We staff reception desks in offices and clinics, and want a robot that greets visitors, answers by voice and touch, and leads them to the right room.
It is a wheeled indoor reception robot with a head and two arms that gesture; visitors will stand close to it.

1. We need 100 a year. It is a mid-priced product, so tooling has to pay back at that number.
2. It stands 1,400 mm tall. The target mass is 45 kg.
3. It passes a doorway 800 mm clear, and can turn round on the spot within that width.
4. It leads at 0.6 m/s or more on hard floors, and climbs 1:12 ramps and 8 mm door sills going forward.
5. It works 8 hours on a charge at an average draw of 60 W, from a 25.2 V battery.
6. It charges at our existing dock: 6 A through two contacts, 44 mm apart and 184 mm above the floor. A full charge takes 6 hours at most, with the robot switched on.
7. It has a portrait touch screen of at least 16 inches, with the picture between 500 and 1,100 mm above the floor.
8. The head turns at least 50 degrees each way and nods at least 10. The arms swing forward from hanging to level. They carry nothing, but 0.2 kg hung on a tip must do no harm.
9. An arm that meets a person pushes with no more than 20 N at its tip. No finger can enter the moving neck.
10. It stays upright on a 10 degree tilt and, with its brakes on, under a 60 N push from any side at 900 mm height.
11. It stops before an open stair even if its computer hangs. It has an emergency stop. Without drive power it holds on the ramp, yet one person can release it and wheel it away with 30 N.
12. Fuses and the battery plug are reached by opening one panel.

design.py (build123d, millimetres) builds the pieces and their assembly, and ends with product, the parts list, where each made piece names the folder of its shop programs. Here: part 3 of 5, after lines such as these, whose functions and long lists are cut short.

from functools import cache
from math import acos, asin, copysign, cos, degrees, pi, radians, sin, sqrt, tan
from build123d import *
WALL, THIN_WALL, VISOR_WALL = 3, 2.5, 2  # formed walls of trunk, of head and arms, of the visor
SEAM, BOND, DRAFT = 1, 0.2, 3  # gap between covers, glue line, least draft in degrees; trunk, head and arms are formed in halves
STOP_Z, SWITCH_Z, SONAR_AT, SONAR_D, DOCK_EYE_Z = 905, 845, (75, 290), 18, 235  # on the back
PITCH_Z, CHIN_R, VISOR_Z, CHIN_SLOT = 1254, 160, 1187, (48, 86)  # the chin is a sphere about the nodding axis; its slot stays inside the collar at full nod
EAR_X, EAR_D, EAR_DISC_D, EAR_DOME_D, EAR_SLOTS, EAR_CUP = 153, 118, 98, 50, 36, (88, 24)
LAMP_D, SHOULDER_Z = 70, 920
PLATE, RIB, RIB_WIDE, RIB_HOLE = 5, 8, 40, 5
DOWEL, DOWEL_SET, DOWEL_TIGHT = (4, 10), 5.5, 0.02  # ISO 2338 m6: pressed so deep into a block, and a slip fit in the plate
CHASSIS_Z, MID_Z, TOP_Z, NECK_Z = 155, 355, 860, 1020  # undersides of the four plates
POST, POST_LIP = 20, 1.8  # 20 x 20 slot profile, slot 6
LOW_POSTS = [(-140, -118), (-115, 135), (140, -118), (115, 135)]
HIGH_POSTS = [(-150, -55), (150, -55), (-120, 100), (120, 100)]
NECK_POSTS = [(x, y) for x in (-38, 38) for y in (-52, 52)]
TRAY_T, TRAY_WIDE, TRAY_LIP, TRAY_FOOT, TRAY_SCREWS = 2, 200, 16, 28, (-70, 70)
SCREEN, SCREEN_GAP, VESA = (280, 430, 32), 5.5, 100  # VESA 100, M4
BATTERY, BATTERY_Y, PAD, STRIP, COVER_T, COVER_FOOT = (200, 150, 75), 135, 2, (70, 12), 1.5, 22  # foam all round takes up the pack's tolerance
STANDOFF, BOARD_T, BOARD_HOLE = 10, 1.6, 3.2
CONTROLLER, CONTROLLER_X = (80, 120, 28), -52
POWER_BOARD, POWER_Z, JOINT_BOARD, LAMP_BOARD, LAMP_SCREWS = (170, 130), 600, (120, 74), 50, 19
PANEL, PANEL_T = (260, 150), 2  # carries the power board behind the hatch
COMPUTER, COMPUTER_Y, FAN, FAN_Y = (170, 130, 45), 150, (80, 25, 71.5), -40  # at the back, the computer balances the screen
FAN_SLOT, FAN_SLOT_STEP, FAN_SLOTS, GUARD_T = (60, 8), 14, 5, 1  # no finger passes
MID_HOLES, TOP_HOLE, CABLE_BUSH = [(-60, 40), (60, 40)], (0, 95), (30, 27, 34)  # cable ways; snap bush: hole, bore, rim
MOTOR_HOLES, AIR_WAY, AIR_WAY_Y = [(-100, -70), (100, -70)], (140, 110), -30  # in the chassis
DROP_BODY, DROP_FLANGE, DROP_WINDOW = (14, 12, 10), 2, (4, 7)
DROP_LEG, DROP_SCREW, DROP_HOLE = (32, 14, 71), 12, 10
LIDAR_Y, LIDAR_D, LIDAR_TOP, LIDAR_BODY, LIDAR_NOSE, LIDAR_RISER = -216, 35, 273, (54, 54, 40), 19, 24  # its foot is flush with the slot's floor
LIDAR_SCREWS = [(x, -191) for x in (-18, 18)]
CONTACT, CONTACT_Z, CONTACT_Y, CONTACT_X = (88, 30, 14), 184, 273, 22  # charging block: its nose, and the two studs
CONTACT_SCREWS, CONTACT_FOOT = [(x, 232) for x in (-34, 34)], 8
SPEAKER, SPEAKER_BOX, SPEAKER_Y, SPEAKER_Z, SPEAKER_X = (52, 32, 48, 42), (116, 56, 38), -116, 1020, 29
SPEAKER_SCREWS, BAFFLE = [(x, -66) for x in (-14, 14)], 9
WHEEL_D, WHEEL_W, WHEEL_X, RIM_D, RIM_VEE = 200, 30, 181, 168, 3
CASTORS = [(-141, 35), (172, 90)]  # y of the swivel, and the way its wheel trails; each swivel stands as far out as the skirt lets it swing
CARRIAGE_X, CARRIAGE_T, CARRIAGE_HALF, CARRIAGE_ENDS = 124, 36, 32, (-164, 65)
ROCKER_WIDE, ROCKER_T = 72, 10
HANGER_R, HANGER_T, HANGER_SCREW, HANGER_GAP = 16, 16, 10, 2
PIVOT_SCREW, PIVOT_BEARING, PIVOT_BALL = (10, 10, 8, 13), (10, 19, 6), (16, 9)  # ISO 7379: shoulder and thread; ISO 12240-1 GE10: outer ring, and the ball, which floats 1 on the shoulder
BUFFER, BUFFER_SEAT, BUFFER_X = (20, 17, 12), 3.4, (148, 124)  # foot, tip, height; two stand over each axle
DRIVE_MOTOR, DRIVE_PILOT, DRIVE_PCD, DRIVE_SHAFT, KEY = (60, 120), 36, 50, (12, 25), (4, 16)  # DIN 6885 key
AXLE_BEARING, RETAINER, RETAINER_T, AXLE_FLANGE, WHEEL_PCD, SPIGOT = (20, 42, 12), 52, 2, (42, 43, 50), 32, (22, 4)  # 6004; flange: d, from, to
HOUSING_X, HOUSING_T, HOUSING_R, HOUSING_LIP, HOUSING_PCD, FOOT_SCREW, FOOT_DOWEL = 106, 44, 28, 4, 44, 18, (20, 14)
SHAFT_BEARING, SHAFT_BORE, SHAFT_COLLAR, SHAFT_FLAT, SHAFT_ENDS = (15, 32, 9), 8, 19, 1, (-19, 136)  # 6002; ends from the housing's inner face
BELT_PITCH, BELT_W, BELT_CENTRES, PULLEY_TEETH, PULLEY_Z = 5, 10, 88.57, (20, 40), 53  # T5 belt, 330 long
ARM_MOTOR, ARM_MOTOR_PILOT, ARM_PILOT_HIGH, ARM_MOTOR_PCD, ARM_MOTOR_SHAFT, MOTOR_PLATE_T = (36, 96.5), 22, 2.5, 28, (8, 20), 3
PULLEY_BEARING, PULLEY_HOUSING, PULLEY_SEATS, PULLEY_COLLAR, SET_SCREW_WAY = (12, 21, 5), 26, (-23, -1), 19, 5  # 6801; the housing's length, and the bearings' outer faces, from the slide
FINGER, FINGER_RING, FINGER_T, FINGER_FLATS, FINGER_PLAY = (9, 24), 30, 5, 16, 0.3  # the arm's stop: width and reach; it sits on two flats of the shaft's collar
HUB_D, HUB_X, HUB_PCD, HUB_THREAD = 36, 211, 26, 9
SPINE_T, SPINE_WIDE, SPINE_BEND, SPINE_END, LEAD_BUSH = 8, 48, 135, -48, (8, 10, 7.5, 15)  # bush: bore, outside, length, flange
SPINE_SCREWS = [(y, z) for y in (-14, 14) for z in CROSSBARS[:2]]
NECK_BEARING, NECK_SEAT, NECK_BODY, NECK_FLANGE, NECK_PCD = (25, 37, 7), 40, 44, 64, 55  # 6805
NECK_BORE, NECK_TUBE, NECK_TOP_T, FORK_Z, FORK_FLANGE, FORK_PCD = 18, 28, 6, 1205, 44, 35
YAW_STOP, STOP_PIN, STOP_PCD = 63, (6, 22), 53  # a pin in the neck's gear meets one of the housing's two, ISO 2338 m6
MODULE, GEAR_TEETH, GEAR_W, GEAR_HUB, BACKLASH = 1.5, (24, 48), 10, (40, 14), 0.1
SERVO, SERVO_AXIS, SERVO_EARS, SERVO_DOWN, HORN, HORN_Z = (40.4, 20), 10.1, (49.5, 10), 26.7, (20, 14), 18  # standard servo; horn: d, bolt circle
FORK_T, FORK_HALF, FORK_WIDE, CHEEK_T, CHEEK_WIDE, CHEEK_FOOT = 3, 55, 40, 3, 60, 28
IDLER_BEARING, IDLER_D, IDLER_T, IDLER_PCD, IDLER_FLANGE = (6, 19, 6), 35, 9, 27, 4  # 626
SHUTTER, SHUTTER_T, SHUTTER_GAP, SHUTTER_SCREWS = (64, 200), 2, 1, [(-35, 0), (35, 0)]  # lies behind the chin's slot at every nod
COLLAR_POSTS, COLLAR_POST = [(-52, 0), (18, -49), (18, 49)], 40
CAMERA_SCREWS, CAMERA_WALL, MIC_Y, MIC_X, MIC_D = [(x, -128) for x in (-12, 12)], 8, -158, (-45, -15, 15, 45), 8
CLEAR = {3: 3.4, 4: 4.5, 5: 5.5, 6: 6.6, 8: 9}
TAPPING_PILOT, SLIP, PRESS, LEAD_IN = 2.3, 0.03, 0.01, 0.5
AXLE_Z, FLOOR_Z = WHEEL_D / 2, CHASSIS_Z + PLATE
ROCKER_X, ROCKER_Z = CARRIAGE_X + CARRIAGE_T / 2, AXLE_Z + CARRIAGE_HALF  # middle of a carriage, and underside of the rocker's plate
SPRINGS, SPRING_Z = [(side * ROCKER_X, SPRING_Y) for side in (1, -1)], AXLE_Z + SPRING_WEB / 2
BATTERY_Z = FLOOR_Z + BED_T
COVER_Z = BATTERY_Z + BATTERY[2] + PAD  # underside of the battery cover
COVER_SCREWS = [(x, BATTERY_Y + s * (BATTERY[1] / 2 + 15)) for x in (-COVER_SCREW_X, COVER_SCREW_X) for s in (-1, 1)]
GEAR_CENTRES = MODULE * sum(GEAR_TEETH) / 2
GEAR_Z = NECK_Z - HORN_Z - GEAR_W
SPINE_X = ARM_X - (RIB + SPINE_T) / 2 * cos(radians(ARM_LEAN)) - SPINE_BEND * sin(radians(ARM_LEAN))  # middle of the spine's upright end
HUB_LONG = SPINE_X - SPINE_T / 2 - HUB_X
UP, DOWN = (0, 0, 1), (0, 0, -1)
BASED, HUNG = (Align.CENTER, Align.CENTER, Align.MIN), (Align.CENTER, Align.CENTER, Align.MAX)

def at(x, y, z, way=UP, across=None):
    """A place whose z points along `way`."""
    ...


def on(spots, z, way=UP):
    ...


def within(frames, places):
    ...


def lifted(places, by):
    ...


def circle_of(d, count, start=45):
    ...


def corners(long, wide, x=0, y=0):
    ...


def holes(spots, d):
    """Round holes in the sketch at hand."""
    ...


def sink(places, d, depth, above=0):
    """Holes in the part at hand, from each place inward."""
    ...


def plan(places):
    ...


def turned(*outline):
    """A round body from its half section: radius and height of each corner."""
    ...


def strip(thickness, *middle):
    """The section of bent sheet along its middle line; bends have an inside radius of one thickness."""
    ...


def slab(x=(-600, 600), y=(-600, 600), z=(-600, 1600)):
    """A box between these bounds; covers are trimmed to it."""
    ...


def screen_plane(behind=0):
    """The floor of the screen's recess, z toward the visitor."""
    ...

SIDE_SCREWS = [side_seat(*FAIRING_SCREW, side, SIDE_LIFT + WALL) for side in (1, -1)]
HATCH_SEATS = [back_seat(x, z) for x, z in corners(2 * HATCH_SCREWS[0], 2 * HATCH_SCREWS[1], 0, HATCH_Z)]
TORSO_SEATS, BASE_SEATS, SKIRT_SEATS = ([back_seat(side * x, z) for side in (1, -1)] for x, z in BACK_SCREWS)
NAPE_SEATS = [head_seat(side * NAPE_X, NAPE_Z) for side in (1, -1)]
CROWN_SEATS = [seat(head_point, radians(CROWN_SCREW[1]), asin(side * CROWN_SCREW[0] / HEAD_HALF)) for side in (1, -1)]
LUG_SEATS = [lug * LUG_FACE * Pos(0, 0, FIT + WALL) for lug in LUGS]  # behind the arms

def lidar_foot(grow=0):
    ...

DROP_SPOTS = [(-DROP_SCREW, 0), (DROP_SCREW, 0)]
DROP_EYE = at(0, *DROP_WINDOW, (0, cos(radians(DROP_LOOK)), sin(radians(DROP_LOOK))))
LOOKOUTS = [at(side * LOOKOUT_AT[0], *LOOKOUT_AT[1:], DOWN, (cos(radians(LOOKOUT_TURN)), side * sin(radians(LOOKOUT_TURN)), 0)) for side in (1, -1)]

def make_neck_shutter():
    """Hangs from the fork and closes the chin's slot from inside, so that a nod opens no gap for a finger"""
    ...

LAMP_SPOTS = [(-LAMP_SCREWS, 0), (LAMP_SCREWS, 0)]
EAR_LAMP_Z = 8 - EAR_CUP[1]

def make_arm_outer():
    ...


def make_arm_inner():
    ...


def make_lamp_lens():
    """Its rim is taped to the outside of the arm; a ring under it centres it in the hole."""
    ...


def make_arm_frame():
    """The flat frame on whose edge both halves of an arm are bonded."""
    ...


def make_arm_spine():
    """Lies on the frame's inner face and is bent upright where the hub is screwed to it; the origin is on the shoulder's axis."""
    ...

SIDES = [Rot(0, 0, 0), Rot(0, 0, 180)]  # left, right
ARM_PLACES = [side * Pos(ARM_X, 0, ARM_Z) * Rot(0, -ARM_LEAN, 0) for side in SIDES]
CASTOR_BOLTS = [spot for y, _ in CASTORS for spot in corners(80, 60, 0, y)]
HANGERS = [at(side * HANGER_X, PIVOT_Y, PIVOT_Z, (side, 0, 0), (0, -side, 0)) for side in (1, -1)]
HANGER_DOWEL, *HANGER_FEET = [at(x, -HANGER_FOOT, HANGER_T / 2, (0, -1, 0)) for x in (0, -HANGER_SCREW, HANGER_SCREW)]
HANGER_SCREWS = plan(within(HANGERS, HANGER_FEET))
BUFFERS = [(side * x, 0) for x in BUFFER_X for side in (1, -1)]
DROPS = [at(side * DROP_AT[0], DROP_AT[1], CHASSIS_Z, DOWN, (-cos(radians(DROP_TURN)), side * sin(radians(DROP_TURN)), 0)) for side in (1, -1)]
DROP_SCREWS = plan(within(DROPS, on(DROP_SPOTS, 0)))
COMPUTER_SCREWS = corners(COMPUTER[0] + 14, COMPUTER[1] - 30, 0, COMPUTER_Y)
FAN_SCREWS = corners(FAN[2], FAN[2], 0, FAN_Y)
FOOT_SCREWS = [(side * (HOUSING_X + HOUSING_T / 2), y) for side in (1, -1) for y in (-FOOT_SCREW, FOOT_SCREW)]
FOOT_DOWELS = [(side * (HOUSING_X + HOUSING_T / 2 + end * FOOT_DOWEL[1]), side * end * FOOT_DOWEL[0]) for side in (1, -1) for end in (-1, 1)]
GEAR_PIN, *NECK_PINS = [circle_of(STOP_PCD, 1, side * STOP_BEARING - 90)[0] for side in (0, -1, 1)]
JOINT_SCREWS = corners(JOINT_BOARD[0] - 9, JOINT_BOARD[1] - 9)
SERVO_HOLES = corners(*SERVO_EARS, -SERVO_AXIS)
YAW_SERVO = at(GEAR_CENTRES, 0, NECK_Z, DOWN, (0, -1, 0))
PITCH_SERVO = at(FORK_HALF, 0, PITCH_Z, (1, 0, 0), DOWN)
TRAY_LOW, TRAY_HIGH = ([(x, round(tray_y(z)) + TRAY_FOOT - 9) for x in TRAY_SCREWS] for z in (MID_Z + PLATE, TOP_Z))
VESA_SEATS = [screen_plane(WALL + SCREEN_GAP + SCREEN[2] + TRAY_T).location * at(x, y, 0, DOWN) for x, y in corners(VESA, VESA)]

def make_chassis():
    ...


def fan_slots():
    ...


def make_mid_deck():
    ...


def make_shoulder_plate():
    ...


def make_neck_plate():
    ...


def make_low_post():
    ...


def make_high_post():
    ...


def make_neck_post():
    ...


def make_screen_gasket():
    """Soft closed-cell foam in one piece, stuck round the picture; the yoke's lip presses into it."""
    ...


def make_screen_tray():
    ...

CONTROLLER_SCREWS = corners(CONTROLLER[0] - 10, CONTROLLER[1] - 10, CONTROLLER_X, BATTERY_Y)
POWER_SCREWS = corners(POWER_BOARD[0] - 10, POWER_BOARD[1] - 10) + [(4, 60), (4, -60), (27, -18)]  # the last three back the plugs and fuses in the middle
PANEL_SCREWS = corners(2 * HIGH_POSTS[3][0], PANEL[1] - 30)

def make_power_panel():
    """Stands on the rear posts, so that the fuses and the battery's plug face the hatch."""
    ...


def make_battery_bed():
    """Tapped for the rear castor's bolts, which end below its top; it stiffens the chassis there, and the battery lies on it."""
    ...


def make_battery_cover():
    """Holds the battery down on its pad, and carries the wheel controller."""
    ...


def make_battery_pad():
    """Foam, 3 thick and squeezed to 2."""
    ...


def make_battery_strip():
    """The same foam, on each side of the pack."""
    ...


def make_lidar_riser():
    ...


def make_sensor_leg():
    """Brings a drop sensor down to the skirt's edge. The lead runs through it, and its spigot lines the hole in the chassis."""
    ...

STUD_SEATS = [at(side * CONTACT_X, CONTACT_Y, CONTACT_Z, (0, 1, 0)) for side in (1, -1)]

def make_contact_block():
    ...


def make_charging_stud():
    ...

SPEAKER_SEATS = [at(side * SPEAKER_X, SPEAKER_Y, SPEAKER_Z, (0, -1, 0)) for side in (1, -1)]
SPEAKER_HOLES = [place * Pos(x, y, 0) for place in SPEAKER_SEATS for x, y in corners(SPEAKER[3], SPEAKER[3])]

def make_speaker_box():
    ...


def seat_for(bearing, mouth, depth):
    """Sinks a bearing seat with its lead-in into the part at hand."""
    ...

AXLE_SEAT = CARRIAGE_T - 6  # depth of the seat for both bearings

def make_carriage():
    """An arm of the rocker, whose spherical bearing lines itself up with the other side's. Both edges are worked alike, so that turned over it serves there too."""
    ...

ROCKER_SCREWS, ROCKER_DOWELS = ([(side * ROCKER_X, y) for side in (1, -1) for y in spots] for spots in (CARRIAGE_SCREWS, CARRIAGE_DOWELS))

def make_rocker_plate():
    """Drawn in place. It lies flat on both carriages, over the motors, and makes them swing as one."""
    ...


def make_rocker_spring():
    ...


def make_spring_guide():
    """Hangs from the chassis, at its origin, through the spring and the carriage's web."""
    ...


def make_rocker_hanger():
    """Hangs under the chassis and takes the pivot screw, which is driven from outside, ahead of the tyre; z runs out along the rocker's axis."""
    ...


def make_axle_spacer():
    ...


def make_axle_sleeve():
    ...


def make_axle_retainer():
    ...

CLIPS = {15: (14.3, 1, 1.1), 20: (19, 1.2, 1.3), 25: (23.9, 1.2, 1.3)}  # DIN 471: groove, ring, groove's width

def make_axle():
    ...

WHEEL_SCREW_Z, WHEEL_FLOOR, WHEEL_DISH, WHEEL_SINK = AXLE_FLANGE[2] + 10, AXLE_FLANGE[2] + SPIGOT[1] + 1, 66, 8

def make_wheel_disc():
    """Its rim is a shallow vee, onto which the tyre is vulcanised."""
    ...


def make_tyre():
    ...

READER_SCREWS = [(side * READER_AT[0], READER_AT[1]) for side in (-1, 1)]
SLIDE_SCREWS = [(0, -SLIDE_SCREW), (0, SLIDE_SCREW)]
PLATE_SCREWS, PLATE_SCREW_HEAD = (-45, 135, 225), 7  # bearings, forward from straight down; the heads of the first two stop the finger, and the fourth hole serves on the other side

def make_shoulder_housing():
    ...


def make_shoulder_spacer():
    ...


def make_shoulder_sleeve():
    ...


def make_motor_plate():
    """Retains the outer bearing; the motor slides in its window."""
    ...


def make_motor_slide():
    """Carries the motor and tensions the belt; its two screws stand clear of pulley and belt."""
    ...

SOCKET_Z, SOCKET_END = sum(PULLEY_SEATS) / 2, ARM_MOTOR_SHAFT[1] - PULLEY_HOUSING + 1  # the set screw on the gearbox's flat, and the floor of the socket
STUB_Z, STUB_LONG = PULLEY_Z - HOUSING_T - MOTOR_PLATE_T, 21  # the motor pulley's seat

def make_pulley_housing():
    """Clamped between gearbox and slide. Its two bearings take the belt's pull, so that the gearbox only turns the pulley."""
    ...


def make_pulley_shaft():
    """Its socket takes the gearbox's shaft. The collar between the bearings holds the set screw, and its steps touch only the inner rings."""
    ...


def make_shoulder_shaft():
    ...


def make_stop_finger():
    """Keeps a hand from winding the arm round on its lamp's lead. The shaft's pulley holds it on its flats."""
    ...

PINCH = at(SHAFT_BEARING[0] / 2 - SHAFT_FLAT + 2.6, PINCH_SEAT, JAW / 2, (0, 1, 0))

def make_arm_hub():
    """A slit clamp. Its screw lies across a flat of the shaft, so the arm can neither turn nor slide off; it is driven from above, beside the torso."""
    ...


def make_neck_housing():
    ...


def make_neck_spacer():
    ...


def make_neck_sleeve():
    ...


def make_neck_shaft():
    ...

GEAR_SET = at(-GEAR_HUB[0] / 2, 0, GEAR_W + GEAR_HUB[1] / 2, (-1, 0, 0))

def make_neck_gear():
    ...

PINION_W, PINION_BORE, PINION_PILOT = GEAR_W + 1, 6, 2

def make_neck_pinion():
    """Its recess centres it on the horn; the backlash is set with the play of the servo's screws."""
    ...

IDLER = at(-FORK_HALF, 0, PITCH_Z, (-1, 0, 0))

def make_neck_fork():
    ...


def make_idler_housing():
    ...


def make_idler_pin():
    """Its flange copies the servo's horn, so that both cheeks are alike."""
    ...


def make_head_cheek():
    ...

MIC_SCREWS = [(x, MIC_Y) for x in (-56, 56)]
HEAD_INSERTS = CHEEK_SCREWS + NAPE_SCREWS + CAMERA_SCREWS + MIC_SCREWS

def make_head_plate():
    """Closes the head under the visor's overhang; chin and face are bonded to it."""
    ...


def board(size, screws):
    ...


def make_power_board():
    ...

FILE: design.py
def make_joint_board():
    return board(JOINT_BOARD, JOINT_SCREWS)


def make_lamp_board():
    with BuildPart() as laminate:
        with BuildSketch():
            Circle(LAMP_BOARD / 2)
            holes(LAMP_SPOTS, BOARD_HOLE)
        extrude(amount=BOARD_T)
    return laminate.part


# ---------------------------------------------------------------- bought parts, drawn simply to their sizes
def headed(d, long, head, key):
    """A screw from its head's half section; the origin is the face that bears on the work."""
    with BuildPart() as screw:
        add(turned((0, -long), (d / 2, -long), (d / 2, 0), *head, (0, head[-1][1])))
        with BuildSketch(Plane.XY.offset(head[-1][1])):
            RegularPolygon(key / 2, 6, major_radius=False)
        extrude(amount=-0.55 * head[-1][1], mode=Mode.SUBTRACT)
    return screw.part


@cache
def cap_screw(d, long):
    head, key = {3: (5.5, 2.5), 4: (7, 3), 5: (8.5, 4), 6: (10, 5)}[d]  # ISO 4762
    return headed(d, long, [(head / 2, 0), (head / 2, d)], key)


@cache
def button_screw(d, long):
    head, high, key = {3: (5.7, 1.65, 2), 4: (7.6, 2.2, 2.5)}[d]  # ISO 7380
    return headed(d, long, [(head / 2, 0), (0.45 * head, 0.4 * high), (0.65 * key, high)], key)


@cache
def tapping_screw(long):
    return headed(2.9, long, [(2.75, 0), (2.75, 1.4), (1.8, 2.4)], 2)


@cache
def tube(outer, inner, long, start=0):
    return turned((inner / 2, start), (outer / 2, start), (outer / 2, start + long), (inner / 2, start + long))


def set_screw(d, long):
    return tube(d, 0, long, -long)


def insert(d, long):
    return tube(d + 1, d, long, -long)


@cache
def hexagon(flats, bore, long):
    with BuildPart() as nut:
        with BuildSketch():
            RegularPolygon(flats / 2, 6, major_radius=False)
            if bore:
                Circle(bore / 2, mode=Mode.SUBTRACT)
        extrude(amount=long)
    return nut.part


def hex_bolt(d, long):
    flats, high = {4: (7, 2.8), 8: (13, 5.3)}[d]  # ISO 4017
    with BuildPart() as bolt:
        add(hexagon(flats, 0, high))
        Cylinder(d / 2, long, align=HUNG)
    return bolt.part


def race(seat, land, wide):
    """A bearing's ring, with its corners broken where it is seated."""
    corner = seat / 2 + copysign(0.3, land - seat)
    return turned((land / 2, 0), (corner, 0), (seat / 2, 0.3), (seat / 2, wide - 0.3), (corner, wide), (land / 2, wide))


def inner_ring(bearing):
    bore, outside, wide = bearing
    return race(bore, bore + 0.32 * (outside - bore), wide)


def outer_ring(bearing):
    bore, outside, wide = bearing
    return race(outside, bore + 0.32 * (outside - bore) + 0.6, wide)


CLIP_LUGS = {15: (3.6, 2.2, 1.7, 3.3), 20: (4, 2.6, 2, 3.6), 25: (4.4, 3, 2, 4.2)}  # DIN 471: lug, width of the back, plier hole, gap


@cache
def circlip(d):
    """Drawn sprung into its groove."""
    (root, thick, _), (lug, back, hole, gap) = CLIPS[d], CLIP_LUGS[d]
    inner, across = root / 2, gap / 2 + hole
    with BuildPart() as clip:
        with BuildSketch() as flat:
            with Locations((0, 0.2 * back)):
                Circle(inner + 0.8 * back)
            with Locations((-across, -0.6 * inner), (across, -0.6 * inner)):
                Rectangle(2 * hole, inner + lug, align=(Align.CENTER, Align.MAX))
            Circle(inner + lug, mode=Mode.INTERSECT)
            Circle(inner, mode=Mode.SUBTRACT)
            Rectangle(gap, inner + 2 * lug, align=(Align.CENTER, Align.MAX), mode=Mode.SUBTRACT)
            fillet(flat.vertices(), 0.15 * back)
            holes([(side * across, -sqrt((inner + lug - hole) ** 2 - across ** 2)) for side in (-1, 1)], hole)
        extrude(amount=thick)
    return clip.part


def make_standoff():
    with BuildPart() as standoff:
        Cylinder(0.59 * 7, COLLAR_POST, align=BASED)
        chamfer(standoff.edges().filter_by(GeomType.CIRCLE), 0.08 * 7)
        with BuildSketch():
            RegularPolygon(7 / 2, 6, major_radius=False, rotation=30)
        extrude(amount=COLLAR_POST, mode=Mode.INTERSECT)
        sink([at(0, 0, COLLAR_POST), at(0, 0, 0, DOWN)], 4, 10)
    return standoff.part


def make_cable_bush():
    hole, bore, rim = (d / 2 for d in CABLE_BUSH)
    return turned((bore, -3), (hole - 0.6, -3), (hole + 0.4, -0.1), (hole - 0.1, -0.1), (hole - 0.1, PLATE), (rim, PLATE), (rim, PLATE + 1.5), (bore, PLATE + 1.5))


def flanged_bush(bore, outside, long, flange):
    return turned((bore / 2, 1 - long), (outside / 2 - 0.3, 1 - long), (outside / 2, 1.8 - long), (outside / 2, 0), (flange / 2, 0), (flange / 2, 1), (bore / 2, 1))


def dowel(d, long):
    with BuildPart() as pin:
        Cylinder(d / 2, long, align=BASED)
        chamfer(pin.edges().filter_by(GeomType.CIRCLE), d / 10)
    return pin.part


def make_pivot_bearing_outer():
    """The origin is the middle of the ball."""
    _, outside, wide = PIVOT_BEARING
    with BuildPart() as ring:
        with Locations((0, 0, -wide / 2)):
            add(race(outside, PIVOT_BEARING[0], wide))
        Sphere((PIVOT_BALL[0] + SLIP) / 2, mode=Mode.SUBTRACT)
    return ring.part


def make_pivot_bearing_inner():
    with BuildPart() as ring:
        Sphere(PIVOT_BALL[0] / 2)
        Cylinder(PIVOT_BALL[0], PIVOT_BALL[1], mode=Mode.INTERSECT)
        Cylinder((PIVOT_BEARING[0] + SLIP) / 2, PIVOT_BALL[1], mode=Mode.SUBTRACT)
    return ring.part


PIVOT_NECK, PIVOT_HEAD = (6.25, 2.8), (16, 7)


def make_pivot_screw():
    """The origin is the shoulder's end."""
    (d, long, thread, threaded), (neck, neck_long), (head, high) = PIVOT_SCREW, PIVOT_NECK, PIVOT_HEAD
    with BuildPart() as screw:
        add(turned((0, -threaded), (thread / 2, -threaded), (thread / 2, -neck_long), (neck / 2, -neck_long), (neck / 2, 0), (d / 2 - 0.3, 0), (d / 2, 0.3), (d / 2, long),
                   (head / 2, long), (head / 2, long + high - 0.6), (head / 2 - 0.6, long + high), (0, long + high)))
        with BuildSketch(Plane.XY.offset(long + high)):
            RegularPolygon(5 / 2, 6, major_radius=False)
        extrude(amount=-4.2, mode=Mode.SUBTRACT)
    return screw.part

def make_buffer():
    """A rubber foot with its moulded-in washer."""
    foot, tip, high = BUFFER
    with BuildPart() as buffer:
        Cone(tip / 2, foot / 2, high, align=HUNG)
        fillet(buffer.edges().group_by(Axis.Z)[0], 1.2)
        sink([at(0, 0, -high, DOWN)], 9, high - BUFFER_SEAT)
        sink([Location()], 4.3, high)
    return buffer.part


HAMMER_NUT = (5.8, 10, 3.1, 1.3)  # width, length, thickness under the lips, neck


def make_hammer_nut():
    """The slot runs along x; the origin lies under its lips."""
    wide, long, thick, neck = HAMMER_NUT
    with BuildPart() as nut:
        Box(wide, long, thick, align=HUNG)
        chamfer(nut.edges().filter_by(Axis.X).group_by(Axis.Z)[0], 1)
        Box(wide, wide, neck, align=BASED)
        sink([at(0, 0, neck)], 4, thick + neck)
    return nut.part


TERMINAL_T, TERMINAL_LONG, TERMINAL_AXIS = 0.8, 17.8, 2


def make_ring_terminal():
    """M5, with its sleeve; the wire leaves along x."""
    with BuildPart() as terminal:
        with BuildSketch():
            Circle(9.5 / 2)
            Rectangle(8, 3, align=(Align.MIN, Align.CENTER))
            holes([(0, 0)], 5.3)
        extrude(amount=TERMINAL_T)
        add(at(TERMINAL_LONG, 0, TERMINAL_AXIS, (-1, 0, 0)) * tube(4.9, 2.4, 10.5))
    return terminal.part


CASTOR_D, CASTOR_W, CASTOR_TRAIL, CASTOR_HUB, CASTOR_RACE, CASTOR_T = 125, 37, 30, 44, 64, 3
CASTOR_AXLE = at(CASTOR_TRAIL, 0, CASTOR_D / 2 - CHASSIS_Z, (0, 1, 0))


def make_castor_plate():
    with BuildPart() as plate:
        with BuildSketch():
            RectangleRounded(100, 85, 7.5)
            holes(corners(80, 60), CLEAR[8])
        extrude(amount=-CASTOR_T)
        add(turned((0, -3), (23, -3), (29, -8), (6, -8), (6, -17.2), (9, -17.2), (6, -20), (0, -20)))  # upper race and king pin
    return plate.part


def make_castor_fork():
    top, axle = -14, CASTOR_AXLE.position
    with BuildPart() as fork:
        with BuildSketch(Plane.YZ):
            add(strip(CASTOR_T, *[(side * (CASTOR_HUB + CASTOR_T) / 2, z) for side, z in ((-1, -120), (-1, top - 1.5), (1, top - 1.5), (1, -120))]))
        extrude(amount=CASTOR_D, both=True)
        with BuildSketch(Plane.XZ):
            Polygon((-CASTOR_RACE / 2, top), (-CASTOR_RACE / 2, top - 12), (axle.X - 11, axle.Z - 8), (axle.X, axle.Z - 13), (axle.X + 13, axle.Z - 5), (CASTOR_RACE / 2, top), align=None)
        extrude(amount=CASTOR_D, both=True, mode=Mode.INTERSECT)
        add(turned((0, top), (CASTOR_RACE / 2, top), (29, -8.2), (0, -8.2)))  # lower race
        sink([Location()], 12.2, 20)
        with Locations(CASTOR_AXLE):
            Cylinder(5, CASTOR_HUB + 16)
            for side in (0, 180):
                add(Rot(side, 0, 0) * Pos(0, 0, CASTOR_HUB / 2 + CASTOR_T) * hexagon(16, 0, 6))
    return fork.part


def make_castor_wheel():
    r, side, hub = CASTOR_D / 2, CASTOR_W / 2, CASTOR_HUB / 2 - 0.2
    face = [(5.1, hub), (11, hub), (14, side - 2), (r - 20, side - 4), (r - 19, side - 6), (r - 16, side - 6), (r - 15, side), (r, side)]
    with BuildPart() as wheel:
        with BuildSketch(Plane.XZ) as section:
            Polygon(*face, *[(x, -z) for x, z in face[::-1]], align=None)
            fillet(section.vertices().group_by(Axis.X)[-1], 7)
        revolve(axis=Axis.Z)
    return wheel.part


def make_drive_motor():
    """Planetary gearbox, brushless motor, and the cover of its brake and encoder."""
    r, long = DRIVE_MOTOR[0] / 2, DRIVE_MOTOR[1]
    with BuildPart() as motor:
        add(turned((0, -long), (r - 4, -long), (r - 4, 30 - long), (r - 1.5, 30 - long), (r - 1.5, -48), (r, -48), (r, 0), (DRIVE_PILOT / 2, 0), (DRIVE_PILOT / 2, 2.5), (0, 2.5)))
        sink([at(0, 0, 2.5)], DRIVE_SHAFT[0] + 0.1, 12.6)
        sink([at(0, 0, -5.9)], DRIVE_SHAFT[0] + 6.2, 4.2)
        sink(on(circle_of(DRIVE_PCD, 4), 0), 4, 10)
    return motor.part


KEY_SEAT = at(DRIVE_SHAFT[0] / 2 - 2.5, 0, DRIVE_SHAFT[1] - 2 - KEY[1] / 2, (1, 0, 0), UP)


@cache
def make_key():
    with BuildPart() as key:
        with BuildSketch():
            SlotOverall(KEY[1], KEY[0])
        extrude(amount=KEY[0])
    return key.part


def make_drive_motor_shaft():
    with BuildPart() as shaft:
        add(tube(DRIVE_SHAFT[0], 0, DRIVE_SHAFT[1] + 10, -10))
        add(tube(DRIVE_SHAFT[0] + 6, 0, 4, -10))  # the planet carrier, behind the output bearing
        add(KEY_SEAT * make_key(), mode=Mode.SUBTRACT)
    return shaft.part


ARM_GEARBOX, ARM_MOTOR_THREAD = 39.5, 7


def make_arm_gearbox():
    r = ARM_MOTOR[0] / 2
    with BuildPart() as box:
        Cylinder(r, ARM_GEARBOX, align=HUNG)
        chamfer(box.edges(), 0.4)
        with BuildSketch(Plane.XY.offset(-ARM_MOTOR_THREAD - 1), Plane.XY.offset(2 - ARM_GEARBOX)):
            Circle(r)
            Circle(r - 0.4, mode=Mode.SUBTRACT)
        extrude(amount=0.5, mode=Mode.SUBTRACT)  # joints of front cover, ring gear and motor flange
        Cylinder(ARM_MOTOR_PILOT / 2, ARM_PILOT_HIGH, align=BASED)
        sink(on(circle_of(ARM_MOTOR_PCD, 4), 0), 3, ARM_MOTOR_THREAD)
        sink([Location()], ARM_MOTOR_SHAFT[0] + 0.2, ARM_MOTOR_THREAD, 3)
    return box.part


def make_arm_motor():
    d, long, end = ARM_MOTOR[0] - 0.2, ARM_MOTOR[1] - ARM_GEARBOX, -ARM_MOTOR[1]
    with BuildPart() as motor:
        with Locations((0, 0, end)):
            Cylinder(d / 2, long, align=BASED)
        fillet(motor.edges().group_by(Axis.Z)[0], 0.03 * d)
        with Locations((0, 0, end + 0.45 * long)):
            Cylinder(d / 2 + 0.08, 0.6 * long)  # flux ring
        with Locations((0, 0, end)):
            Cylinder(0.16 * d, 2, align=HUNG)  # rear bearing
        with Locations((0.33 * d, 0, end - 2.5), (-0.33 * d, 0, end - 2.5)):
            Box(0.5, 0.09 * d, 7)  # terminals
    return motor.part


def make_arm_motor_shaft():
    with BuildPart() as shaft:
        add(tube(ARM_MOTOR_SHAFT[0], 0, ARM_MOTOR_SHAFT[1] + ARM_MOTOR_THREAD, -ARM_MOTOR_THREAD))
        chamfer(shaft.edges().group_by(Axis.Z)[-1], 0.4)
        add(slab(x=(ARM_MOTOR_SHAFT[0] / 2 - SHAFT_FLAT, 10), z=(5, 30)), mode=Mode.SUBTRACT)
    return shaft.part


PULLEY_HUBS, PULLEY_SET_Z, BELT_Z = (23, 30), 3, 13.5


def pulley_tip(teeth):
    return teeth * BELT_PITCH / (2 * pi) - 0.42


def pulley(teeth, bore, hub):
    """T5, flanged, with a set screw in its hub."""
    tip = pulley_tip(teeth)
    with BuildPart() as wheel:
        with BuildSketch(Plane.XY.offset(7.5)):
            Circle(tip)
            with PolarLocations(tip, teeth):
                Polygon((0.3, 1.7), (-1.95, 0.9), (-1.95, -0.9), (0.3, -1.7), align=None, mode=Mode.SUBTRACT)
        extrude(amount=12)
        with Locations((0, 0, 6), (0, 0, 19.5)):
            Cylinder(tip + 2.5, 1.5, align=BASED)
        Cylinder(hub / 2, 6, align=BASED)
        seat_for((0, bore), at(0, 0, 0, DOWN), 21)
        sink([at(hub / 2, 0, PULLEY_SET_Z, (1, 0, 0))], 4, hub / 2)
    return wheel.part


def make_motor_pulley():
    return pulley(PULLEY_TEETH[0], ARM_MOTOR_SHAFT[0], PULLEY_HUBS[0])


def make_shaft_pulley():
    return pulley(PULLEY_TEETH[1], SHAFT_BEARING[0], PULLEY_HUBS[1])


def make_belt():
    """The belt's back; its teeth lie in the pulleys' grooves."""
    def loop(grow):
        small, large = (pulley_tip(teeth) + grow for teeth in PULLEY_TEETH)
        c = (large - small) / BELT_CENTRES
        s = sqrt(1 - c * c)
        with BuildSketch() as outline:
            with BuildLine():
                first = ThreePointArc((large * c, large * s), (-large, 0), (large * c, -large * s))
                second = ThreePointArc((BELT_CENTRES + small * c, small * s), (BELT_CENTRES + small, 0), (BELT_CENTRES + small * c, -small * s))
                Line(first @ 0, second @ 0)
                Line(first @ 1, second @ 1)
            make_face()
        return outline.sketch
    with BuildPart() as belt:
        extrude(loop(1.02), BELT_W / 2, UP, both=True)
        extrude(loop(0.02), BELT_W / 2, UP, both=True, mode=Mode.SUBTRACT)
    return belt.part


def make_encoder_ring():
    with BuildPart() as ring:
        add(turned((7.5, 0), (20.37, 0), (20.37, 10), (13.5, 10), (13.5, 18), (7.5, 18)))
        sink([at(13.5, 0, 14, (1, 0, 0))], 4, 13.5)
    return ring.part


def make_encoder_reader():
    with BuildPart() as reader:
        add(slab((20.57, 45.57), (-17.5, 17.5), (0, 10)))
        sink(on([(-y, x) for x, y in READER_SCREWS], 10), CLEAR[3], 10)
    return reader.part


def make_servo():
    long, wide = SERVO
    with BuildPart() as case:
        add(slab((-SERVO_AXIS - long / 2, long / 2 - SERVO_AXIS), (-wide / 2, wide / 2), (-SERVO_DOWN, 10)))
        add(slab((-SERVO_AXIS - 27.25, 27.25 - SERVO_AXIS), (-9.5, 9.5), (0, 2.5)))
        Cylinder(6.5, 11.6, align=BASED)
        sink([at(0, 0, 11.6)], 6, 6.1)
        sink(on(SERVO_HOLES, 2.5), CLEAR[3], 2.5)
    return case.part


def make_servo_output():
    """The 25-tooth spline with its aluminium disc horn."""
    with BuildPart() as output:
        add(turned((0, 5.6), (2.95, 5.6), (2.95, 12), (4.5, 12), (4.5, HORN_Z - 3), (HORN[0] / 2, HORN_Z - 3), (HORN[0] / 2, HORN_Z), (0, HORN_Z)))
        sink(on(circle_of(HORN[1], 4), HORN_Z), 3, 3)
    return output.part


def make_battery():
    with BuildPart() as pack:
        Box(*BATTERY, align=BASED)
        fillet(pack.edges().filter_by(Axis.Z), 6)
    return pack.part


def flanged_box(size, flange, screws, d):
    """A closed unit on a base plate 2 thick."""
    with BuildPart() as unit:
        Box(*size, align=BASED)
        fillet(unit.edges().filter_by(Axis.Z), 3)
        Box(*flange, 2, align=BASED)
        sink(on(screws, 2), CLEAR[d], 2)
    return unit.part


def make_wheel_controller():
    return flanged_box((CONTROLLER[0], CONTROLLER[1] - 22, CONTROLLER[2]), CONTROLLER[:2], [(x - CONTROLLER_X, y - BATTERY_Y) for x, y in CONTROLLER_SCREWS], 3)


def make_computer():
    with BuildPart() as computer:
        add(flanged_box(COMPUTER, (COMPUTER[0] + 26, COMPUTER[1] - 14), [(x, y - COMPUTER_Y) for x, y in COMPUTER_SCREWS], 4))
        with Locations((0, 0, COMPUTER[2])), GridLocations(14, 0, 11, 1):
            Box(8, COMPUTER[1], 8, align=HUNG, mode=Mode.SUBTRACT)  # cooling fins
    return computer.part


def make_touch_screen():
    with BuildPart() as screen:
        Box(*SCREEN, align=HUNG)
        fillet(screen.edges().filter_by(Axis.Z), 12)
        sink(on(corners(VESA, VESA), -SCREEN[2], DOWN), 4, 10)
    return screen.part


def make_lidar():
    with BuildPart() as lidar:
        extrude(lidar_foot(), LIDAR_BODY[2])
        Cylinder(LIDAR_D / 2, LIDAR_TOP - FLOOR_Z - LIDAR_RISER, align=BASED)
        fillet(lidar.edges().sort_by(Axis.Z)[-1], 2)
        sink(on([(x, y - LIDAR_Y) for x, y in LIDAR_SCREWS], 0, DOWN), 3, 8)
    return lidar.part


def make_drop_sensor():
    """Its window slopes toward y, so that it looks out and down."""
    with BuildPart() as sensor:
        add(flanged_box(DROP_BODY, (DROP_LEG[0], DROP_BODY[1]), DROP_SPOTS, 3))
        with Locations(DROP_EYE):
            Box(16, 9, 8, align=BASED, mode=Mode.SUBTRACT)
    return sensor.part


def flush_sensor():
    """The case of a sonar, and of the dock's receiver."""
    return turned((0, -14), (SONAR_D / 2 - 0.1, -14), (SONAR_D / 2 - 0.1, 0), (SONAR_D / 2 + 2, 0), (SONAR_D / 2, 1.5), (0, 1.5))


def make_fan():
    size, high, pitch = FAN
    with BuildPart() as fan:
        with BuildSketch():
            RectangleRounded(size, size, 4)
            holes([(0, 0)], size - 3.6)
            holes(corners(pitch, pitch), 4.3)
        extrude(amount=high)
        Cylinder(17.5, high - 2, align=BASED)
        with PolarLocations(0, 2, 45, 180):
            Box(size, 3, 3, align=BASED)  # struts
        with Locations((0, 0, high / 2 + 1)), PolarLocations(26, 7):
            Box(21, 1.2, 20, rotation=(50, 0, 0))  # blades
    return fan.part


def make_fan_guard():
    with BuildPart() as guard:
        with BuildSketch():
            RectangleRounded(FAN[0], FAN[0], 4)
            add(fan_slots(), mode=Mode.SUBTRACT)
            holes(corners(FAN[2], FAN[2]), CLEAR[4])
        extrude(amount=GUARD_T)
    return guard.part


def make_speaker():
    size, deep, cut, pitch = SPEAKER
    with BuildPart() as speaker:
        with BuildSketch():
            RectangleRounded(size, size, 4)
            holes(corners(pitch, pitch), CLEAR[3])
        extrude(amount=1)
        add(turned((0, 0), (cut / 2 - 0.5, 0), (14, 15 - deep), (20, 15 - deep), (20, 1 - deep), (0, 1 - deep)))
        add(turned((0, -6), (7, -8), (cut / 2 - 3, 1), (0, 1)), mode=Mode.SUBTRACT)  # the cone
    return speaker.part


def make_camera():
    with BuildPart() as camera:
        Box(38, 38, BOARD_T, align=BASED)
        Cylinder(7, 18, align=BASED)
        sink(on(corners(28, 28), BOARD_T), 3.2, BOARD_T)
    return camera.part


def make_microphones():
    with BuildPart() as bar:
        Box(120, 14, BOARD_T, align=BASED)
        with Locations(*on([(x, 0) for x in MIC_X], 0)):
            Cylinder(MIC_D / 2, 5, align=BASED)
        sink(on([(x, 0) for x, _ in MIC_SCREWS], BOARD_T), 3.2, BOARD_T)
    return bar.part


STOP_D, STOP_COLLAR, STOP_HEAD, STOP_RISE, STOP_NUT, STOP_DEEP, STOP_BLOCK = 22, (29.5, 11), (40, 19), 39, (29, 6), (13, 47), (10, 38)


def make_stop_body():
    with BuildPart() as body:
        Cylinder(STOP_COLLAR[0] / 2, STOP_COLLAR[1], align=BASED)
        fillet(body.edges().group_by(Axis.Z)[-1], 1.2)
        Cylinder(STOP_D / 2, STOP_DEEP[0], align=HUNG)
        sink([at(0, 0, STOP_COLLAR[1])], 0.82 * STOP_D + 0.3, 6)  # the head's stem slides here
    return body.part


def make_stop_head():
    d, high = STOP_HEAD
    with BuildPart() as head:
        with Locations((0, 0, STOP_RISE)):
            Cylinder(d / 2, high, align=HUNG)
        fillet(head.edges().group_by(Axis.Z)[-1], high / 2)
        fillet(head.edges().group_by(Axis.Z)[0], 1.5)
        with Locations((0, 0, STOP_COLLAR[1] - 0.8)):
            Cylinder(0.41 * STOP_D, STOP_RISE - STOP_COLLAR[1] - 2, align=BASED)
        with BuildSketch(Plane.XY.offset(STOP_RISE)):  # arrows that show the way to turn
            for turn in (0, 120, 240):
                SlotArc(CenterArc((0, 0), 0.19 * d, turn, 60), 0.035 * d)
                with Locations(Rot(0, 0, turn) * Pos(0.19 * d, 0) * Rot(0, 0, 30)):
                    RegularPolygon(0.07 * d, 3)
        extrude(amount=-0.7, mode=Mode.SUBTRACT)
    return head.part


def make_stop_nut():
    """Drawn behind a panel of 2."""
    d, high = STOP_NUT
    with BuildPart() as nut:
        with BuildSketch(Plane.XY.offset(-2)):
            Circle(d / 2)
            holes(circle_of(d, 12, 0), d / 10)
            holes([(0, 0)], STOP_D)
        extrude(amount=-high)
    return nut.part


def make_stop_contacts():
    (top, deep), (wide, long) = STOP_DEEP, STOP_BLOCK
    with BuildPart() as contacts:
        with Locations((0, 0, -top)):
            Box(STOP_COLLAR[0], STOP_COLLAR[0], 6, align=HUNG)
        fillet(contacts.edges().filter_by(Axis.Z), 2)
        with Locations((0, 0, -deep)), GridLocations(wide, 0, 2, 1):
            Box(wide - 0.3, long, deep - top - 6, align=BASED)
        with Locations(*on(corners(wide, long), 8 - deep)):
            Box(4.5, 12, 4.5, mode=Mode.SUBTRACT)  # the wires go in at the blocks' ends
        sink(on(corners(wide, long - 10), -deep, DOWN), 6.5, 3)
        with Locations(*on(corners(wide, long - 10), 1 - deep)):
            Cylinder(2.75, 2.4, align=BASED)  # terminal screws
            Box(5.5, 1, 1.6, mode=Mode.SUBTRACT)
    return contacts.part


def make_key_switch():
    with BuildPart() as switch:
        add(turned((0, -34), (8.5, -34), (8.5, -14), (9.5, -14), (9.5, 0), (12, 0), (10.5, 4), (0, 4)))
        with Locations((0, 0, 4)):
            Box(2, 8, 6, align=HUNG, mode=Mode.SUBTRACT)
    return switch.part


RELEASE_D, RELEASE_TRAVEL, RELEASE_DEEP = 14.5, 2.5, 30


def make_release_body():
    well, floor = RELEASE_D / 2 + 0.1, -0.5 - RELEASE_TRAVEL
    return turned((0, -RELEASE_DEEP), (8.5, -RELEASE_DEEP), (8.5, -16), (9.5, -16), (9.5, 0), (11, 0), (11, 1.2), (10.2, 2), (well, 2), (well, floor), (0, floor))


def make_release_button():
    return tube(RELEASE_D, 0, 2.8, -0.5)


# ---------------------------------------------------------------- where the units stand
DRIVES = [at(side * CARRIAGE_X, 0, AXLE_Z, (side, 0, 0)) for side in (1, -1)]
PIVOTS = lifted(HANGERS, HANGER_T)
SWIVELS = [Pos(0, y, CHASSIS_Z) * Rot(0, 0, trail) for y, trail in CASTORS]
HOUSINGS = within(SIDES, [at(HOUSING_X, 0, SHOULDER_Z, (1, 0, 0))])
BELT_DRIVES = [at(side * HOUSING_X, 0, SHOULDER_Z, (side, 0, 0)) for side in (1, -1)]  # on both sides the motor is behind
SLIDES = within(BELT_DRIVES, [Pos(BELT_CENTRES, 0, HOUSING_T + MOTOR_PLATE_T)])
ARM_MOTORS = lifted(SLIDES, -PULLEY_HOUSING)
PLATE_SEATS = [at(side * (HOUSING_X + HOUSING_T + MOTOR_PLATE_T), -HOUSING_PCD / 2 * sin(radians(turn)), SHOULDER_Z - HOUSING_PCD / 2 * cos(radians(turn)), (side, 0, 0))
               for side in (1, -1) for turn in PLATE_SCREWS]
ENCODERS = within(HOUSINGS, [at(0, 0, 0, DOWN, (0, -1, 0))])
HUBS = lifted(HOUSINGS, HUB_X - HOUSING_X)
NECK = Pos(0, 0, NECK_Z + PLATE)
HALF_TOOTH = 180 / GEAR_TEETH[0]
PINION = Pos(GEAR_CENTRES, 0, NECK_Z - HORN_Z + PINION_PILOT - PINION_W) * Rot(0, 0, HALF_TOOTH)
EARS = within(SIDES, [at(EAR_X, 0, PITCH_Z, (1, 0, 0))])
LAMPS = within(ARM_PLACES, [at(RIB / 2, 0, 0, (1, 0, 0))]) + lifted(EARS, EAR_LAMP_Z)
BOSSES = lifted(SIDE_SCREWS, -WALL - BOND) + lifted(HATCH_SEATS, -WALL - BOND)
COVER_SEATS = LUG_SEATS + TORSO_SEATS + BASE_SEATS + SKIRT_SEATS
DOWELS = on(ROCKER_DOWELS, ROCKER_Z, DOWN) + on(plan(within(HANGERS, [HANGER_DOWEL])), CHASSIS_Z, DOWN) + on(FOOT_DOWELS, TOP_Z + PLATE)
PANEL_SEAT = at(0, HIGH_POSTS[3][1] + POST / 2, POWER_Z, (0, 1, 0), (-1, 0, 0))
POWER = PANEL_SEAT * Pos(0, 0, STANDOFF)
STRIPS = [at(i * BATTERY[0] / 2, BATTERY_Y + j * BATTERY[1] / 2, BATTERY_Z + BATTERY[2] - STRIP[1] / 2 - 2, (i, j, 0)) for i, j in ((1, 0), (-1, 0), (0, 1), (0, -1))]
TERMINALS = [at(side * CONTACT_X, CONTACT_Y - CONTACT[2] - 4.7, CONTACT_Z, (0, -1, 0), UP) for side in (1, -1)]  # each between two nuts
BOARD_Z, JOINT_Z = COVER_Z + STANDOFF, TOP_Z + PLATE + 6
TIERS = ((LOW_POSTS, CHASSIS_Z, MID_Z), (HIGH_POSTS, MID_Z, TOP_Z), (NECK_POSTS, TOP_Z, NECK_Z))

if __name__ == "__main__":
    def copied(shape, places):
        return [place * shape for place in places]

    assembly = Compound(children=[
        make_chassis(),  # Chassis-1
        make_mid_deck(),  # Mid deck-1
        make_shoulder_plate(),  # Shoulder plate-1
        make_neck_plate(),  # Neck plate-1
        *copied(make_low_post(), on(LOW_POSTS, FLOOR_Z)),  # Low post
        *copied(make_high_post(), on(HIGH_POSTS, MID_Z + PLATE)),  # High post
        *copied(make_neck_post(), on(NECK_POSTS, TOP_Z + PLATE)),  # Neck post
        *copied(cap_screw(6, 16), [p for spots, low, high in TIERS for p in on(spots, low, DOWN) + on(spots, high + PLATE)]),  # Post screw
        *copied(make_cable_bush(), on(MID_HOLES, MID_Z) + on([TOP_HOLE], TOP_Z) + on(MOTOR_HOLES, CHASSIS_Z)),  # Cable bush

        *copied(make_castor_plate(), [Pos(0, y, CHASSIS_Z) for y, _ in CASTORS]),  # Castor plate
        *copied(make_castor_fork(), SWIVELS),  # Castor fork
        *copied(make_castor_wheel(), within(SWIVELS, [CASTOR_AXLE])),  # Castor wheel
        *copied(hex_bolt(8, 20), on(CASTOR_BOLTS[:4], CHASSIS_Z - CASTOR_T, DOWN)),  # Castor bolt
        *copied(hexagon(13, 8, 9.2), on(CASTOR_BOLTS[:4], FLOOR_Z)),  # Castor nut
        make_battery_bed(),  # Battery bed-1
        *copied(hex_bolt(8, 16), on(CASTOR_BOLTS[4:], CHASSIS_Z - CASTOR_T, DOWN)),  # Bed bolt

        *copied(make_rocker_hanger(), HANGERS),  # Rocker hanger
        *copied(cap_screw(6, 16), on(HANGER_SCREWS, FLOOR_Z)),  # Hanger screw
        *copied(make_pivot_bearing_outer(), pivot_rings := lifted(PIVOTS, HANGER_GAP + PIVOT_BEARING[2] / 2)),  # Pivot bearing outer
        *copied(make_pivot_bearing_inner(), pivot_rings),  # Pivot bearing inner
        *copied(make_pivot_screw(), PIVOTS),  # Pivot screw
        *copied(make_rocker_spring(), on(SPRINGS, SPRING_Z)),  # Rocker spring
        *copied(make_spring_guide(), on(SPRINGS, CHASSIS_Z)),  # Spring guide
        *copied(cap_screw(5, 16), on(SPRINGS, FLOOR_Z)),  # Guide screw
        *copied(make_buffer(), on(BUFFERS, CHASSIS_Z)),  # Buffer
        *copied(cap_screw(4, 8), on(BUFFERS, CHASSIS_Z - BUFFER_SEAT, DOWN)),  # Buffer screw
        make_rocker_plate(),  # Rocker plate-1
        *copied(cap_screw(6, 20), on(ROCKER_SCREWS, ROCKER_Z + ROCKER_T)),  # Rocker screw
        *copied(dowel(*DOWEL), lifted(DOWELS, DOWEL_SET - DOWEL[1])),  # Dowel
        *copied(make_carriage(), DRIVES),  # Carriage
        *copied(outer_ring(AXLE_BEARING), axle_rings := within(DRIVES, [Pos(0, 0, CARRIAGE_T - AXLE_SEAT), Pos(0, 0, CARRIAGE_T - AXLE_BEARING[2])])),  # Axle bearing outer
        *copied(inner_ring(AXLE_BEARING), axle_rings),  # Axle bearing inner
        *copied(make_axle_spacer(), axle_gaps := lifted(DRIVES, CARRIAGE_T - AXLE_SEAT + AXLE_BEARING[2])),  # Axle spacer
        *copied(make_axle_sleeve(), axle_gaps),  # Axle sleeve
        *copied(make_axle_retainer(), lifted(DRIVES, CARRIAGE_T)),  # Axle retainer
        *copied(make_axle(), DRIVES),  # Axle
        *copied(circlip(AXLE_BEARING[0]), lifted(DRIVES, CARRIAGE_T - AXLE_SEAT - CLIPS[20][2])),  # Axle circlip
        *copied(make_drive_motor(), DRIVES),  # Drive motor
        *copied(make_drive_motor_shaft(), DRIVES),  # Drive motor shaft
        *copied(make_key(), within(DRIVES, [KEY_SEAT])),  # Key
        *copied(cap_screw(4, 45), within(DRIVES, on(circle_of(DRIVE_PCD, 4), CARRIAGE_T + RETAINER_T))),  # Drive motor screw
        *copied(make_wheel_disc(), DRIVES),  # Wheel disc
        *copied(make_tyre(), lifted(DRIVES, WHEEL_X - CARRIAGE_X)),  # Tyre
        *copied(cap_screw(4, 16), within(DRIVES, on(circle_of(WHEEL_PCD, 4, 0), WHEEL_SCREW_Z))),  # Wheel screw

        Pos(0, BATTERY_Y, BATTERY_Z) * make_battery(),  # Battery-1
        Pos(0, BATTERY_Y, BATTERY_Z + BATTERY[2]) * make_battery_pad(),  # Battery pad-1
        *copied(make_battery_strip(), STRIPS),  # Battery strip
        make_battery_cover(),  # Battery cover-1
        *copied(tube(4.2, 3, STANDOFF), on(CONTROLLER_SCREWS, COVER_Z) + within([PANEL_SEAT], on(POWER_SCREWS, 0))),  # Clinch standoff
        *copied(button_screw(4, 6), on(COVER_SCREWS, FLOOR_Z + COVER_T) + on(COMPUTER_SCREWS + TRAY_LOW, MID_Z + PLATE + 2) + on(TRAY_HIGH, TOP_Z - TRAY_T, DOWN)),  # Foot screw
        Pos(CONTROLLER_X, BATTERY_Y, BOARD_Z) * make_wheel_controller(),  # Wheel controller-1
        PANEL_SEAT * make_power_panel(),  # Power panel-1
        *copied(make_hammer_nut(), [PANEL_SEAT * at(x, y, -POST_LIP, UP, (0, 1, 0)) for x, y in PANEL_SCREWS]),  # Hammer nut
        *copied(button_screw(4, 6), within([PANEL_SEAT], on(PANEL_SCREWS, PANEL_T))),  # Panel screw
        POWER * make_power_board(),  # Power board-1
        *copied(cap_screw(3, 6), on(CONTROLLER_SCREWS, BOARD_Z + 2) + within([POWER], on(POWER_SCREWS, BOARD_T))),  # Board screw
        make_lidar_riser(),  # Lidar riser-1
        Pos(0, LIDAR_Y, FLOOR_Z + LIDAR_RISER) * make_lidar(),  # Lidar-1
        *copied(cap_screw(3, 35), on(LIDAR_SCREWS, CHASSIS_Z, DOWN)),  # Lidar screw
        *copied(make_sensor_leg(), DROPS),  # Sensor leg
        *copied(tapping_screw(16), on(DROP_SCREWS, FLOOR_Z)),  # Leg screw
        *copied(make_drop_sensor(), LOOKOUTS + lifted(DROPS, DROP_LEG[2])),  # Drop sensor
        *copied(tapping_screw(9.5), within(LOOKOUTS, on(DROP_SPOTS, 0, DOWN)) + within(DROPS, on(DROP_SPOTS, DROP_LEG[2] + DROP_FLANGE))),  # Sensor screw
        make_contact_block(),  # Contact block-1
        *copied(make_charging_stud(), STUD_SEATS),  # Charging stud
        *copied(hexagon(8, 5, 4.7), lifted(TERMINALS, -4.7) + lifted(TERMINALS, TERMINAL_T)),  # Stud nut
        *copied(make_ring_terminal(), TERMINALS),  # Ring terminal
        *copied(cap_screw(4, 12), on(CONTACT_SCREWS, FLOOR_Z + CONTACT_FOOT)),  # Contact screw

        Pos(0, COMPUTER_Y, MID_Z + PLATE) * make_computer(),  # Computer-1
        Pos(0, FAN_Y, MID_Z + PLATE) * make_fan(),  # Fan-1
        Pos(0, FAN_Y, MID_Z + PLATE + FAN[1]) * make_fan_guard(),  # Fan guard-1
        *copied(cap_screw(4, 30), on(FAN_SCREWS, MID_Z + PLATE + FAN[1] + GUARD_T)),  # Fan screw
        make_screen_tray(),  # Screen tray-1
        screen_plane(WALL + SCREEN_GAP).location * make_touch_screen(),  # Touch screen-1
        screen_plane(WALL + SCREEN_GAP).location * make_screen_gasket(),  # Screen gasket-1
        *copied(cap_screw(4, 10), VESA_SEATS),  # Screen screw
        *copied(tube(6, 3.2, 6), on(JOINT_SCREWS, TOP_Z + PLATE)),  # Board spacer
        Pos(0, 0, JOINT_Z) * make_joint_board(),  # Joint board-1
        *copied(cap_screw(3, 12), on(JOINT_SCREWS, JOINT_Z + BOARD_T)),  # Joint board screw
        make_speaker_box(),  # Speaker box-1
        *copied(make_speaker(), SPEAKER_SEATS),  # Loudspeaker

        *copied(tapping_screw(9.5), lifted(SPEAKER_HOLES, 1)),  # Speaker screw
        *copied(cap_screw(4, 10), on(SPEAKER_SCREWS, NECK_Z + 2 * PLATE)),  # Speaker box screw

        *copied(make_shoulder_housing(), HOUSINGS),  # Shoulder housing
        *copied(outer_ring(SHAFT_BEARING), shaft_rings := within(HOUSINGS, [Pos(0, 0, HOUSING_LIP), Pos(0, 0, HOUSING_T - SHAFT_BEARING[2])])),  # Shoulder bearing outer
        *copied(inner_ring(SHAFT_BEARING), shaft_rings),  # Shoulder bearing inner
        *copied(make_shoulder_spacer(), shaft_gaps := lifted(HOUSINGS, HOUSING_LIP + SHAFT_BEARING[2])),  # Shoulder spacer
        *copied(make_shoulder_sleeve(), shaft_gaps),  # Shoulder sleeve
        *copied(make_shoulder_shaft(), HOUSINGS),  # Shoulder shaft
        *copied(circlip(SHAFT_BEARING[0]), lifted(HOUSINGS, HOUSING_LIP - CLIPS[15][2])),  # Shoulder circlip
        *copied(make_motor_plate(), lifted(BELT_DRIVES, HOUSING_T)),  # Motor plate
        *copied(cap_screw(4, 10), PLATE_SEATS),  # Motor plate screw
        *copied(make_stop_finger(), lifted(HOUSINGS, PULLEY_Z - FINGER_T)),  # Stop finger
        *copied(make_motor_slide(), SLIDES),  # Motor slide
        *copied(cap_screw(4, 8), within(SLIDES, on(SLIDE_SCREWS, MOTOR_PLATE_T))),  # Slide screw
        *copied(make_pulley_housing(), SLIDES),  # Pulley housing
        *copied(outer_ring(PULLEY_BEARING), pulley_rings := within(SLIDES, [Pos(0, 0, PULLEY_SEATS[1] - PULLEY_BEARING[2]), Pos(0, 0, PULLEY_SEATS[0])])),  # Pulley bearing outer
        *copied(inner_ring(PULLEY_BEARING), pulley_rings),  # Pulley bearing inner
        *copied(make_pulley_shaft(), SLIDES),  # Pulley shaft
        *copied(set_screw(4, 6), within(SLIDES, [at(ARM_MOTOR_SHAFT[0] / 2 - SHAFT_FLAT + 6, 0, SOCKET_Z, (1, 0, 0))])),  # Socket set screw
        *copied(make_arm_gearbox(), ARM_MOTORS),  # Arm gearbox
        *copied(make_arm_motor(), ARM_MOTORS),  # Arm motor
        *copied(make_arm_motor_shaft(), ARM_MOTORS),  # Arm motor shaft
        *copied(button_screw(3, 35), within(SLIDES, on(circle_of(ARM_MOTOR_PCD, 4), MOTOR_PLATE_T))),  # Arm motor screw
        *copied(make_motor_pulley(), small_pulleys := lifted(SLIDES, STUB_Z)),  # Motor pulley
        *copied(make_shaft_pulley(), large_pulleys := lifted(HOUSINGS, PULLEY_Z)),  # Shaft pulley
        *copied(set_screw(4, 8), [p * at(d / 2 - SHAFT_FLAT + 8, 0, PULLEY_SET_Z, (1, 0, 0)) for d, places in ((ARM_MOTOR_SHAFT[0], small_pulleys), (SHAFT_BEARING[0], large_pulleys)) for p in places]),  # Pulley set screw
        *copied(make_belt(), lifted(BELT_DRIVES, PULLEY_Z + BELT_Z)),  # Belt
        *copied(make_encoder_ring(), lifted(ENCODERS, 0.4)),  # Encoder ring
        *copied(set_screw(4, 6), within(ENCODERS, [at(13.5, 0, 14.4, (1, 0, 0))])),  # Encoder set screw
        *copied(make_encoder_reader(), ENCODERS),  # Encoder reader
        *copied(cap_screw(3, 16), within(HOUSINGS, on(READER_SCREWS, -10, DOWN))),  # Reader screw
        *copied(cap_screw(5, 16), on(FOOT_SCREWS, TOP_Z, DOWN)),  # Housing screw

        *copied(make_arm_hub(), HUBS),  # Arm hub
        *copied(cap_screw(5, 25), within(HUBS, [PINCH])),  # Pinch screw
        *copied(make_arm_spine(), within(SIDES, [Pos(SPINE_X, 0, SHOULDER_Z)])),  # Arm spine
        *copied(flanged_bush(*LEAD_BUSH), lifted(HUBS, HUB_LONG + SPINE_T)),  # Lead bush
        *copied(cap_screw(4, 16), within(HUBS, on(circle_of(HUB_PCD, 3, 90), HUB_LONG + SPINE_T))),  # Hub screw
        *copied(make_arm_frame(), ARM_PLACES),  # Arm frame
        *copied(tapping_screw(16), within(ARM_PLACES, [at(-RIB / 2 - SPINE_T, y, z, (-1, 0, 0)) for y, z in SPINE_SCREWS])),  # Spine screw
        *copied(make_arm_outer(), ARM_PLACES),  # Arm outer
        *copied(make_arm_inner(), within(ARM_PLACES, [Rot(0, 0, 180)])),  # Arm inner
        *copied(make_lamp_lens(), ARM_PLACES),  # Lamp lens
        *copied(make_lamp_board(), LAMPS),  # Lamp board
        *copied(tapping_screw(9.5), within(LAMPS, on(LAMP_SPOTS, BOARD_T))),  # Lamp screw

        NECK * make_neck_housing(),  # Neck housing-1
        *copied(outer_ring(NECK_BEARING), neck_rings := [NECK, NECK * Pos(0, 0, NECK_SEAT - NECK_BEARING[2])]),  # Neck bearing outer
        *copied(inner_ring(NECK_BEARING), neck_rings),  # Neck bearing inner
        NECK * Pos(0, 0, NECK_BEARING[2]) * make_neck_spacer(),  # Neck spacer-1
        NECK * Pos(0, 0, NECK_BEARING[2]) * make_neck_sleeve(),  # Neck sleeve-1
        NECK * make_neck_shaft(),  # Neck shaft-1
        NECK * Pos(0, 0, -CLIPS[25][2]) * circlip(NECK_BEARING[0]),  # Neck circlip-1
        *copied(cap_screw(4, 10), on(circle_of(NECK_PCD, 4), NECK_Z + 2 * PLATE)),  # Neck screw
        Pos(0, 0, GEAR_Z) * make_neck_gear(),  # Neck gear-1
        *copied(dowel(*STOP_PIN), on(NECK_PINS, NECK_Z + 2 * PLATE, DOWN) + on([GEAR_PIN], GEAR_Z)),  # Stop pin
        at(SHAFT_FLAT - NECK_BEARING[0] / 2 - 8, 0, GEAR_Z + GEAR_SET.position.Z, (-1, 0, 0)) * set_screw(5, 8),  # Gear set screw-1
        PINION * make_neck_pinion(),  # Neck pinion-1
        *copied(cap_screw(3, 12), within([PINION], on(circle_of(HORN[1], 4), 0, DOWN))),  # Pinion screw
        *copied(make_servo(), [YAW_SERVO, PITCH_SERVO]),  # Servo
        *copied(make_servo_output(), [YAW_SERVO * Rot(0, 0, -HALF_TOOTH), PITCH_SERVO]),  # Servo output
        *copied(button_screw(3, 6), within([YAW_SERVO, PITCH_SERVO], on(SERVO_HOLES, 2.5))),  # Servo screw
        *copied(make_standoff(), on(COLLAR_POSTS, NECK_Z + PLATE)),  # Collar standoff
        *copied(cap_screw(4, 12), on(COLLAR_POSTS, NECK_Z, DOWN) + on(COLLAR_POSTS, NECK_Z + PLATE + COLLAR_POST + 3)),  # Collar screw
        make_neck_fork(),  # Neck fork-1
        *copied(cap_screw(3, 8), on(circle_of(FORK_PCD, 4), FORK_Z + FORK_T)),  # Fork screw
        make_neck_shutter(),  # Neck shutter-1
        *copied(tapping_screw(9.5), on(SHUTTER_SCREWS, FORK_Z + FORK_T)),  # Shutter screw
        IDLER * make_idler_housing(),  # Idler housing-1
        IDLER * Pos(0, 0, IDLER_T - IDLER_BEARING[2]) * outer_ring(IDLER_BEARING),  # Idler bearing outer-1
        IDLER * Pos(0, 0, IDLER_T - IDLER_BEARING[2]) * inner_ring(IDLER_BEARING),  # Idler bearing inner-1
        IDLER * make_idler_pin(),  # Idler pin-1
        *copied(cap_screw(3, 12), within([IDLER], on(circle_of(IDLER_PCD, 3, 90), IDLER_T))),  # Idler screw

        *copied(make_head_cheek(), SIDES),  # Head cheek
        *copied(cap_screw(3, 6), within([PITCH_SERVO, IDLER], on(circle_of(HORN[1], 4), HORN_Z + CHEEK_T))),  # Cheek screw
        make_head_plate(),  # Head plate-1
        *copied(insert(3, 5), on(HEAD_INSERTS, VISOR_Z) + lifted(NAPE_SEATS + CROWN_SEATS, -THIN_WALL - BOND)),  # Head insert
